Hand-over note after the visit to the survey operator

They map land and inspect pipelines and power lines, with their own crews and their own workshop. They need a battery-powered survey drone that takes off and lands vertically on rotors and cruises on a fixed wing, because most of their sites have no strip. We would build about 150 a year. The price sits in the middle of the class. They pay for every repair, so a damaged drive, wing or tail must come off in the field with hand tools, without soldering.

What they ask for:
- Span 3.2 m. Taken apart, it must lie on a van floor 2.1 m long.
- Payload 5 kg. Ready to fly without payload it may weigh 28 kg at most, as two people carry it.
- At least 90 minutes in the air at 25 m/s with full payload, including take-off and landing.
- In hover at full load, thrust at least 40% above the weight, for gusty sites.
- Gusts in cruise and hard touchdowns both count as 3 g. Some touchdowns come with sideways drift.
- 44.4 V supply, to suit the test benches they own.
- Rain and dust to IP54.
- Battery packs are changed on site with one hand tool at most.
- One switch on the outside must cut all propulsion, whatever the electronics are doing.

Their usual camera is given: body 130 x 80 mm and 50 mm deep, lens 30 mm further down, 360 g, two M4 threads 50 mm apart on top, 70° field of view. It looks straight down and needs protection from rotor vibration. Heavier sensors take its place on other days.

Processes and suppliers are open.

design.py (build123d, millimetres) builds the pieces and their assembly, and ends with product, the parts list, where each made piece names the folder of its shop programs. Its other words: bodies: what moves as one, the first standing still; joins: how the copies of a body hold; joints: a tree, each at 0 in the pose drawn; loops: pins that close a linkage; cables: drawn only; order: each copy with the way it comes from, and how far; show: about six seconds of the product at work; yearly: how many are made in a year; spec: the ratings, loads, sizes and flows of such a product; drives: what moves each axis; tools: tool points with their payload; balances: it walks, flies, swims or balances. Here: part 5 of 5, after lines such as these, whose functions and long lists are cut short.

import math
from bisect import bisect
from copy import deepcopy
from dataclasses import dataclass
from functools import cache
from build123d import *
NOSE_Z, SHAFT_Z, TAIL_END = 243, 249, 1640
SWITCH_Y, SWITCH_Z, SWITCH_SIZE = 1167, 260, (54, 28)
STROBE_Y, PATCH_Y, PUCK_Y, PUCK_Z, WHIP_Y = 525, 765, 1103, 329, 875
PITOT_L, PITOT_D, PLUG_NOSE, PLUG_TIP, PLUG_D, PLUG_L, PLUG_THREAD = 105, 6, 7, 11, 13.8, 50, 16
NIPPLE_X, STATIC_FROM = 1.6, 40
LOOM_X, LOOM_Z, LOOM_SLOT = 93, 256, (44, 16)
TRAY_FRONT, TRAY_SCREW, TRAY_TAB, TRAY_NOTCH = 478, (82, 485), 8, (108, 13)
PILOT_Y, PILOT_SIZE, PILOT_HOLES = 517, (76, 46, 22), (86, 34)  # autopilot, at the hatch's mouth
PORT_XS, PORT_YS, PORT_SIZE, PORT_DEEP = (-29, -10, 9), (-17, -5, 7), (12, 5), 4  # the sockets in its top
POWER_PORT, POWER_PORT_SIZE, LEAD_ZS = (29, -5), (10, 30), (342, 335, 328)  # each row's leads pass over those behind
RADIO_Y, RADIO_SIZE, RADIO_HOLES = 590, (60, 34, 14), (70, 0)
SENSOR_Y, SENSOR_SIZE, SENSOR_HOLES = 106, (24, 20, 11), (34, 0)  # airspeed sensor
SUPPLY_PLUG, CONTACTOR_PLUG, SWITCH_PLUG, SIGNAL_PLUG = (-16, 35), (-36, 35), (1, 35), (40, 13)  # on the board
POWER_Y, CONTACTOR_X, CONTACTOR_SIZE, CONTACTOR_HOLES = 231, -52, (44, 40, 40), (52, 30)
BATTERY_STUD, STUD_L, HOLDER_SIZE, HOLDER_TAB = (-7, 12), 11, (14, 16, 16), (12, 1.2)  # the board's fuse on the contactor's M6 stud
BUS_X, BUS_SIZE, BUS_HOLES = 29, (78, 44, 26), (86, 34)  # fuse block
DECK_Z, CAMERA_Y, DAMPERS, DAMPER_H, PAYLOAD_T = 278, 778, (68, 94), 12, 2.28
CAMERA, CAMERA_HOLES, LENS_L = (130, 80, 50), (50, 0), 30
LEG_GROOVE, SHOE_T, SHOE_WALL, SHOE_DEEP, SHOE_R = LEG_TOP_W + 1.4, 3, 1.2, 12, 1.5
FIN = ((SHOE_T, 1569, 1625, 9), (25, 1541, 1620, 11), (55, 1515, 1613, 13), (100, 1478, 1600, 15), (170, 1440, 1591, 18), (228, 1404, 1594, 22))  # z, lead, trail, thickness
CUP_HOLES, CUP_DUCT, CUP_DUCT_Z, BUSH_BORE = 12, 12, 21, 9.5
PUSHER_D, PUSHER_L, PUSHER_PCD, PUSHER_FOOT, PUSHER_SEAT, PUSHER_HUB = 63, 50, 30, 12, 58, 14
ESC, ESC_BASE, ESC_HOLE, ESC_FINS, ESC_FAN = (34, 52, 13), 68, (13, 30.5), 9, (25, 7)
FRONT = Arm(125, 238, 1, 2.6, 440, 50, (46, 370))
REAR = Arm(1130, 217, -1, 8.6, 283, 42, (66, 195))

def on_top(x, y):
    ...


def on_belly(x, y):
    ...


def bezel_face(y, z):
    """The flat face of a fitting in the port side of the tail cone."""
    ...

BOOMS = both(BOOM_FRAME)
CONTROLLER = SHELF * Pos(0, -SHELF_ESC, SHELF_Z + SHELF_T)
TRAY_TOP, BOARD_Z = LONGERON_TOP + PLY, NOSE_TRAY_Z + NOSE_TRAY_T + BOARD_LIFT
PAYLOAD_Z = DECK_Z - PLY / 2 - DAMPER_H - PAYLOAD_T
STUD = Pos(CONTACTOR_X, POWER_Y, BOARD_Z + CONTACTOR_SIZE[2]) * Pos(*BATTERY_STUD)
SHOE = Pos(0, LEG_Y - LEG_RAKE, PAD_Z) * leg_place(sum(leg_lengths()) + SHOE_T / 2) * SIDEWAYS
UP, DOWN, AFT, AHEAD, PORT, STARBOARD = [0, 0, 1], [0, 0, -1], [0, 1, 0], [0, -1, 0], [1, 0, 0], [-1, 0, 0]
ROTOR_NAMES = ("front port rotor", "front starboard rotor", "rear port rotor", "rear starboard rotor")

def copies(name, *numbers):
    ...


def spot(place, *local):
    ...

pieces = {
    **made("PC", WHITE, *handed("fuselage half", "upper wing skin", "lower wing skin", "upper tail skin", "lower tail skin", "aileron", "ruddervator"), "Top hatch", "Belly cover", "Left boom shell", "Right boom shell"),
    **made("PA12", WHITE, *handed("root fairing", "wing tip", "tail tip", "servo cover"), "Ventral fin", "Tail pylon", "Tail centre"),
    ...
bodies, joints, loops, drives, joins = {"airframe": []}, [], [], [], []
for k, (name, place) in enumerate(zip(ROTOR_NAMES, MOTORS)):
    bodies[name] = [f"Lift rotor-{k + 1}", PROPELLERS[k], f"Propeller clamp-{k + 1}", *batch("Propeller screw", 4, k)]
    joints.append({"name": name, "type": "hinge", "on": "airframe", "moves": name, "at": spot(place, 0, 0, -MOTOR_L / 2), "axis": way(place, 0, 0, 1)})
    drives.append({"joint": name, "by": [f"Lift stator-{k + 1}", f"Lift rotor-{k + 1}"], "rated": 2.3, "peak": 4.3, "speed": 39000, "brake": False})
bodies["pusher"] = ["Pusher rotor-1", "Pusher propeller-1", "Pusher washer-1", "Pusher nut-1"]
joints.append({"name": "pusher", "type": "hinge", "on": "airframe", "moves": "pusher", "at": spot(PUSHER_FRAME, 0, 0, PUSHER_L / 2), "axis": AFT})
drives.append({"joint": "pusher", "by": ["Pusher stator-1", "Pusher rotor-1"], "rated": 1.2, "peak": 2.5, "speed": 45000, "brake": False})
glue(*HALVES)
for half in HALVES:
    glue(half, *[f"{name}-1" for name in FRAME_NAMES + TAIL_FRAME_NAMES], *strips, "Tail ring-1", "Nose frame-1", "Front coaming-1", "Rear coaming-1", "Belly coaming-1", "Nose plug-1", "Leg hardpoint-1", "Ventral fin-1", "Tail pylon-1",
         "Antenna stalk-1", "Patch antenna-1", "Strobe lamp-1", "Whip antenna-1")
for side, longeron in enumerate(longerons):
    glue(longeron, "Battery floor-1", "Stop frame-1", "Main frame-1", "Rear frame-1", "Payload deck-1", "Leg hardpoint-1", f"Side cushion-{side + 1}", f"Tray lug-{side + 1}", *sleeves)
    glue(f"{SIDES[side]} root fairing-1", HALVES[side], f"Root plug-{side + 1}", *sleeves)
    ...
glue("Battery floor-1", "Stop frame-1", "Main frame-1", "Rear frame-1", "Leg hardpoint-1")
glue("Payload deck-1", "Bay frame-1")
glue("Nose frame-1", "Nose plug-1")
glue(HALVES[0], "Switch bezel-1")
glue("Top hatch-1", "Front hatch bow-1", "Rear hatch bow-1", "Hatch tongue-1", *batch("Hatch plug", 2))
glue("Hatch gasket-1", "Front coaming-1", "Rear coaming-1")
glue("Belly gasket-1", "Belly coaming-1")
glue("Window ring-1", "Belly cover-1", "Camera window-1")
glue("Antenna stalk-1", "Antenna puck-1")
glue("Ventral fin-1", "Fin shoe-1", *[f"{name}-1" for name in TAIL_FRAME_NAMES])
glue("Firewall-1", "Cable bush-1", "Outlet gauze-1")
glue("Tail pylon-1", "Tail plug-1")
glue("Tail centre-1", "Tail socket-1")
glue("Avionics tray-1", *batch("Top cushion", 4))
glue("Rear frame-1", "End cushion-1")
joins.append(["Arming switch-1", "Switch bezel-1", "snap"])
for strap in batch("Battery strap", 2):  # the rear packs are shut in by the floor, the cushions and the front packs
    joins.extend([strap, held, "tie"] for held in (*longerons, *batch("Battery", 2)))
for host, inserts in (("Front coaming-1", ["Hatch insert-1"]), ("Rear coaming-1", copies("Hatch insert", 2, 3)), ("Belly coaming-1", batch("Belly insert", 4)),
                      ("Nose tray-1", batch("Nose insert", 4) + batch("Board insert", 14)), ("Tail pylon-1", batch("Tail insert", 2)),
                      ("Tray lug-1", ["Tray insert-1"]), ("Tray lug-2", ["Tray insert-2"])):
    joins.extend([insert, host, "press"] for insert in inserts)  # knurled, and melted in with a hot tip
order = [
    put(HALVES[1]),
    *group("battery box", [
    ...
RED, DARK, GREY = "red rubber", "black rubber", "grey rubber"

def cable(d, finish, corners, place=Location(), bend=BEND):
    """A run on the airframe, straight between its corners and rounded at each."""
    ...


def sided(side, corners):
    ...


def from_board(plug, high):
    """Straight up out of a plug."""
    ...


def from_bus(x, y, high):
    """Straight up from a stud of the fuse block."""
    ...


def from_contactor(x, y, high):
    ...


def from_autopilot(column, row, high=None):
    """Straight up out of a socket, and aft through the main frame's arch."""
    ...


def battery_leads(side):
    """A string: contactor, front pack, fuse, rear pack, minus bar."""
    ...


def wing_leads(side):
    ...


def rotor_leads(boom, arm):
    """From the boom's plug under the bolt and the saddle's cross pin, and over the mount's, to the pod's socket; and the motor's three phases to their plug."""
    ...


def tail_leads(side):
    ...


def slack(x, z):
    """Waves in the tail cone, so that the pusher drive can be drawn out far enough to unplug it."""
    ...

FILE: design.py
def pusher_leads():
    esc, duct = CONTROLLER.position, SHAFT_Z + CUP_DUCT_Z
    front, rear, z = esc.Y - ESC[1] / 2, esc.Y + ESC[1] / 2, esc.Z + 8
    leads = [cable(2, GREY, [*from_autopilot(1, 1), (PORT_XS[1], 800, LEAD_ZS[1] - 8), (-8, 866, 308), *slack(0, 255), (-12, 1400, 248), (-12, front - 30, z), (-12, front, z)])]
    for finish, y, loom, x in ((RED, -4, LOOM_Z - 9, -4), (DARK, 4, LOOM_Z - 15.5, 4)):
        out = [(BUS_X + BUS_SIZE[0] / 2, POWER_Y + y, loom), (88, POWER_Y + y, loom), (90, 280, loom), (LOOM_X, 330, loom)]
        run = [*out, (LOOM_X, 700, loom), (84, 810, loom), (42, 850, loom), *slack(0, loom), (x, 1400, loom), (x, front - 30, z), (x, front, z)]
        leads.append(cable(5, finish, run))
    for d, x, rise, turn in ((3.5, -2, -1.5, 0), (3.5, 2, -1.5, 0), (3.5, -0.8, 2, -3), (1.8, 2.4, 1.6, -3)):
        leads.append(cable(d, DARK, [(x, rear, z + rise), (x, rear + 11 + turn, z + rise), (x, rear + 30 + turn, duct + rise), (x, TAIL_END + PUSHER_FOOT, duct + rise)]))
    return leads


def avionics_leads():
    stud, sensor = (lambda place: (place * Pos(0, 0, -7)).position), BOARD_Z + SENSOR_SIZE[2] / 2
    strobe, patch, whip = stud(on_top(0, STROBE_Y)), stud(on_top(0, PATCH_Y)), stud(on_belly(0, WHIP_Y))
    loom = [(74, 262, 296), (90, 320, 277), (LOOM_X, 480, LOOM_Z + 12), (LOOM_X, RADIO_Y - 16, LOOM_Z + 12), (LOOM_X, RADIO_Y - 16, 325)]
    supply = [(POWER_PORT[0], y, z) for y, z in ((RADIO_Y - 16, LEAD_ZS[1]), (PILOT_Y + POWER_PORT[1], LEAD_ZS[1]), (PILOT_Y + POWER_PORT[1], TRAY_TOP + PILOT_SIZE[2] - PORT_DEEP))]
    holder = (STUD * Pos(HOLDER_SIZE[0] / 2, -HOLDER_TAB[0] / 2 - HOLDER_SIZE[1] + 1, 4)).position
    coax = [(-22, RADIO_Y, TRAY_TOP + RADIO_SIZE[2]), (-22, RADIO_Y, 318), (-38, 560, 318), (-38, TRAY_FRONT + 8, 318), (-38, TRAY_FRONT + 8, 338), (-38, 560, 338)]
    tab, low = (bezel_face(SWITCH_Y, SWITCH_Z) * Pos(0, 0, -17)).position, LOOM_Z - 10
    contactor, bus = POWER_Y - CONTACTOR_SIZE[1] / 2, POWER_Y - BUS_SIZE[1] / 2
    return [
        cable(9, RED, [*from_contactor(12, -4, 312), *from_bus(0, -4, 312)[::-1]]),
        cable(2.3, RED, [*from_board((SUPPLY_PLUG[0] - 1.5, SUPPLY_PLUG[1]), holder.Z - 6), (-32, holder.Y - 4, holder.Z), tuple(holder)]),
        cable(2.3, DARK, [*from_board((SUPPLY_PLUG[0] + 1.5, SUPPLY_PLUG[1]), 250), (BUS_X - 35, bus, 250)]),
        cable(3.5, GREY, [*from_board(CONTACTOR_PLUG, 254), (CONTACTOR_X + 8, contactor, 254)]),
        cable(6, GREY, [*from_board(SIGNAL_PLUG, 294), *loom, *supply]),
        cable(3, GREY, [*sided(-1, [(0, SENSOR_Y, BOARD_Z + SENSOR_SIZE[2]), (0, SENSOR_Y, 272), (50, 196, 297), (72, 240, 298), *loom[1:]]), (PORT_XS[0], RADIO_Y - 16, LEAD_ZS[1]), *from_autopilot(0, 1)[1::-1]]),
        *[cable(3, "clear", [(x, 22 - PLUG_NOSE, NOSE_Z), (x, 58, NOSE_Z), (x, 82, sensor), (x, SENSOR_Y - SENSOR_SIZE[1] / 2, sensor)]) for x in (NIPPLE_X, -NIPPLE_X)],
        cable(3, GREY, [(14, RADIO_Y - RADIO_SIZE[1] / 2, TRAY_TOP + 8), (14, PILOT_Y + PILOT_SIZE[1] / 2, TRAY_TOP + 8)]),
        cable(2.5, GREY, [*from_autopilot(1, 0, 356)[:2], (0, strobe.Y, 356), strobe]),
        cable(3, GREY, [*from_autopilot(2, 2), (0, 690, LEAD_ZS[2]), (0, patch.Y, LEAD_ZS[2]), patch]),
        cable(3, GREY, [*from_autopilot(2, 1), (PORT_XS[2], 700, LEAD_ZS[1]), (7, 866, 308), (0, PUCK_Y - 40, 290), (0, PUCK_Y, 290), (0, PUCK_Y, PUCK_Z - 10)]),
        cable(4, GREY, [*from_autopilot(1, 2), (PORT_XS[1], 700, LEAD_ZS[2]), (-3.5, CAMERA_Y + 23, 312), (-3.5, CAMERA_Y + 23, PAYLOAD_Z)]),
        cable(2.5, DARK, [*coax, (-38, 700, 334), (-30, 890, 302), (0, 900, 225), (0, whip.Y, 205), whip]),
        cable(4, GREY, [*from_board(SWITCH_PLUG, 262), (-79, 178, 262), (-89, 262, 250), (-LOOM_X, 330, low), (-LOOM_X, 700, low), (-84, 810, low), (-42, 850, low),
                          (-20, 960, 280), (-8, 1100, 280), (0, tab.Y, tab.Z), tuple(tab)]),
    ]


# Each lead ends in a keyed plug or a lug that isn't drawn: anti-spark QS8 (110 A, 300 A for seconds) at the packs, crimped M6 lugs on contactor and fuse block,
#   5.5 mm bullets at the pusher's controller, latching plugs at servos, boxes and the board, a coupling in the loop of the radio's coax
# All leads to the avionics tray are plugged at the hatch's mouth, after the tray has slid home
# Rails
#   44.4 V, 50 Ah: two strings of two packs, each with a 200 A fuse between its packs and 8 AWG to the contactor and the minus bar
#   drives, 44.4 V: contactor, 4 AWG, fuse block; 105 A in hover, 365 A for seconds (182 A a string, 160 A a wing on 150 A, 45 A to the pusher on 60 A)
#   board, 44.4 V, 2.5 A: 18 AWG from a 7.5 A fuse on the contactor's battery stud, so that autopilot and servos live on with the drives off or a branch fuse blown
#   5 V A and B, 3.5 A each: two step-down converters on the board, for autopilot, radio, receivers and airspeed sensor
#   7.4 V, 4 x 3.5 A: a fused step-down converter on the board for each servo, which takes 2.5 A at stall
#   12 V, 3.5 A: a step-down converter on the board, for camera and strobe
#   contactor's coil, 44.4 V, 0.05 A (0.7 A to pull in): a 2 A fuse of its own on the board, and the arming switch
# Loads
#   lift motors: an 80 A controller on each motor plate; 8 AWG to the wing root and on to the boom socket, 12 AWG through the tubes to the pod's socket, throttle from autopilot outputs 1 to 4
#   pusher: an 80 A controller on the shelf; 10 AWG along the port loom, throttle from output 5; by the motor's Hall index it parks the blades level for hover and landing
#   aileron servos: outputs 6 and 7, through the root plugs; ruddervator servos: outputs 8 and 9, through the tail plug
#   current, the volts before and behind the contactor, and the seven low rails: the eighteen-way cable from the board to the autopilot
#   airspeed sensor (total and static hose from the pitot), both satellite receivers, radio (coax to the whip), camera, strobe: one cable each to the autopilot
#   arming switch: six cores along the starboard loom to the board; it lies in the coil's circuit, so off, a pulled plug or a blown fuse opens the contactor and cuts all five drives
#     whatever the autopilot does; its two poles have two cores each and work side by side, and a capacitor holds the coil for 0.1 s, so one broken core or a bounce changes nothing in flight
#     its LED is fed from behind the contactor, and is lit whenever the drives are live
cables = [
    *[lead for side in (1, -1) for lead in (*battery_leads(side), *wing_leads(side), *tail_leads(side))],
    *[lead for boom in BOOMS for arm in (FRONT, REAR) for lead in rotor_leads(boom, arm)],
    *pusher_leads(),
    *avionics_leads(),
]


def lift(turns):
    return {name: 360 * turns * hand for name, hand in zip(ROTOR_NAMES, (-1, 1, 1, -1))}


def controls(roll, pitch, yaw):
    return {"port aileron": roll, "starboard aileron": -roll, "port ruddervator": pitch + yaw, "starboard ruddervator": pitch - yaw}


product = {
    "name": "VTOL fixed-wing survey drone, 3.2 m span",
    "yearly": 150,
    "pieces": pieces,
    "bodies": bodies,
    "joins": joins,
    "joints": joints,
    "loops": loops,
    "drives": drives,
    "tools": [{"on": "Payload plate-1", "at": [0, CAMERA_Y, PAYLOAD_Z - CAMERA[2] / 2], "payload_kg": 5}],
    "balances": True,
    "cables": cables,
    "order": order,
    "show": [
        {"move": lift(4), "seconds": 1.5, "steady": True},
        {"move": {**lift(7), "pusher": -1080, **controls(0, 20, 0)}, "seconds": 1.5, "steady": True},
        {"move": {"pusher": -2160, **controls(20, 0, 20)}, "seconds": 1, "steady": True},
        {"move": {"pusher": -3240, **controls(-20, 0, -20)}, "seconds": 1, "steady": True},
        {"move": {**lift(9), "pusher": -3960, **controls(0, 0, 0)}, "seconds": 1, "steady": True},
    ],
    # 30 kg at take-off, less 5 kg of payload
    "spec": {
        "size": [3200, 1830, None], "grams": 25000, "volts": 44.4, "ip": 54,
        # full thrust of a motor, and the shares of a leg and of the fin in a landing at 3 g, the fin's with drift; starboard is as port
        "loads": [
            *[{"on": stator, "newtons": 120, "way": UP} for stator in copies("Lift stator", 1, 3)],
            {"on": "Pusher stator-1", "newtons": 60, "way": AHEAD},
            {"on": "Port leg-1", "newtons": 333, "way": UP, "at": spot(SHOE)},
            {"on": "Ventral fin-1", "newtons": 247, "way": [0.53, 0, 0.85], "at": [0, (FIN[0][1] + FIN[0][2]) / 2, SHOE_T]},
        ],
    },
}
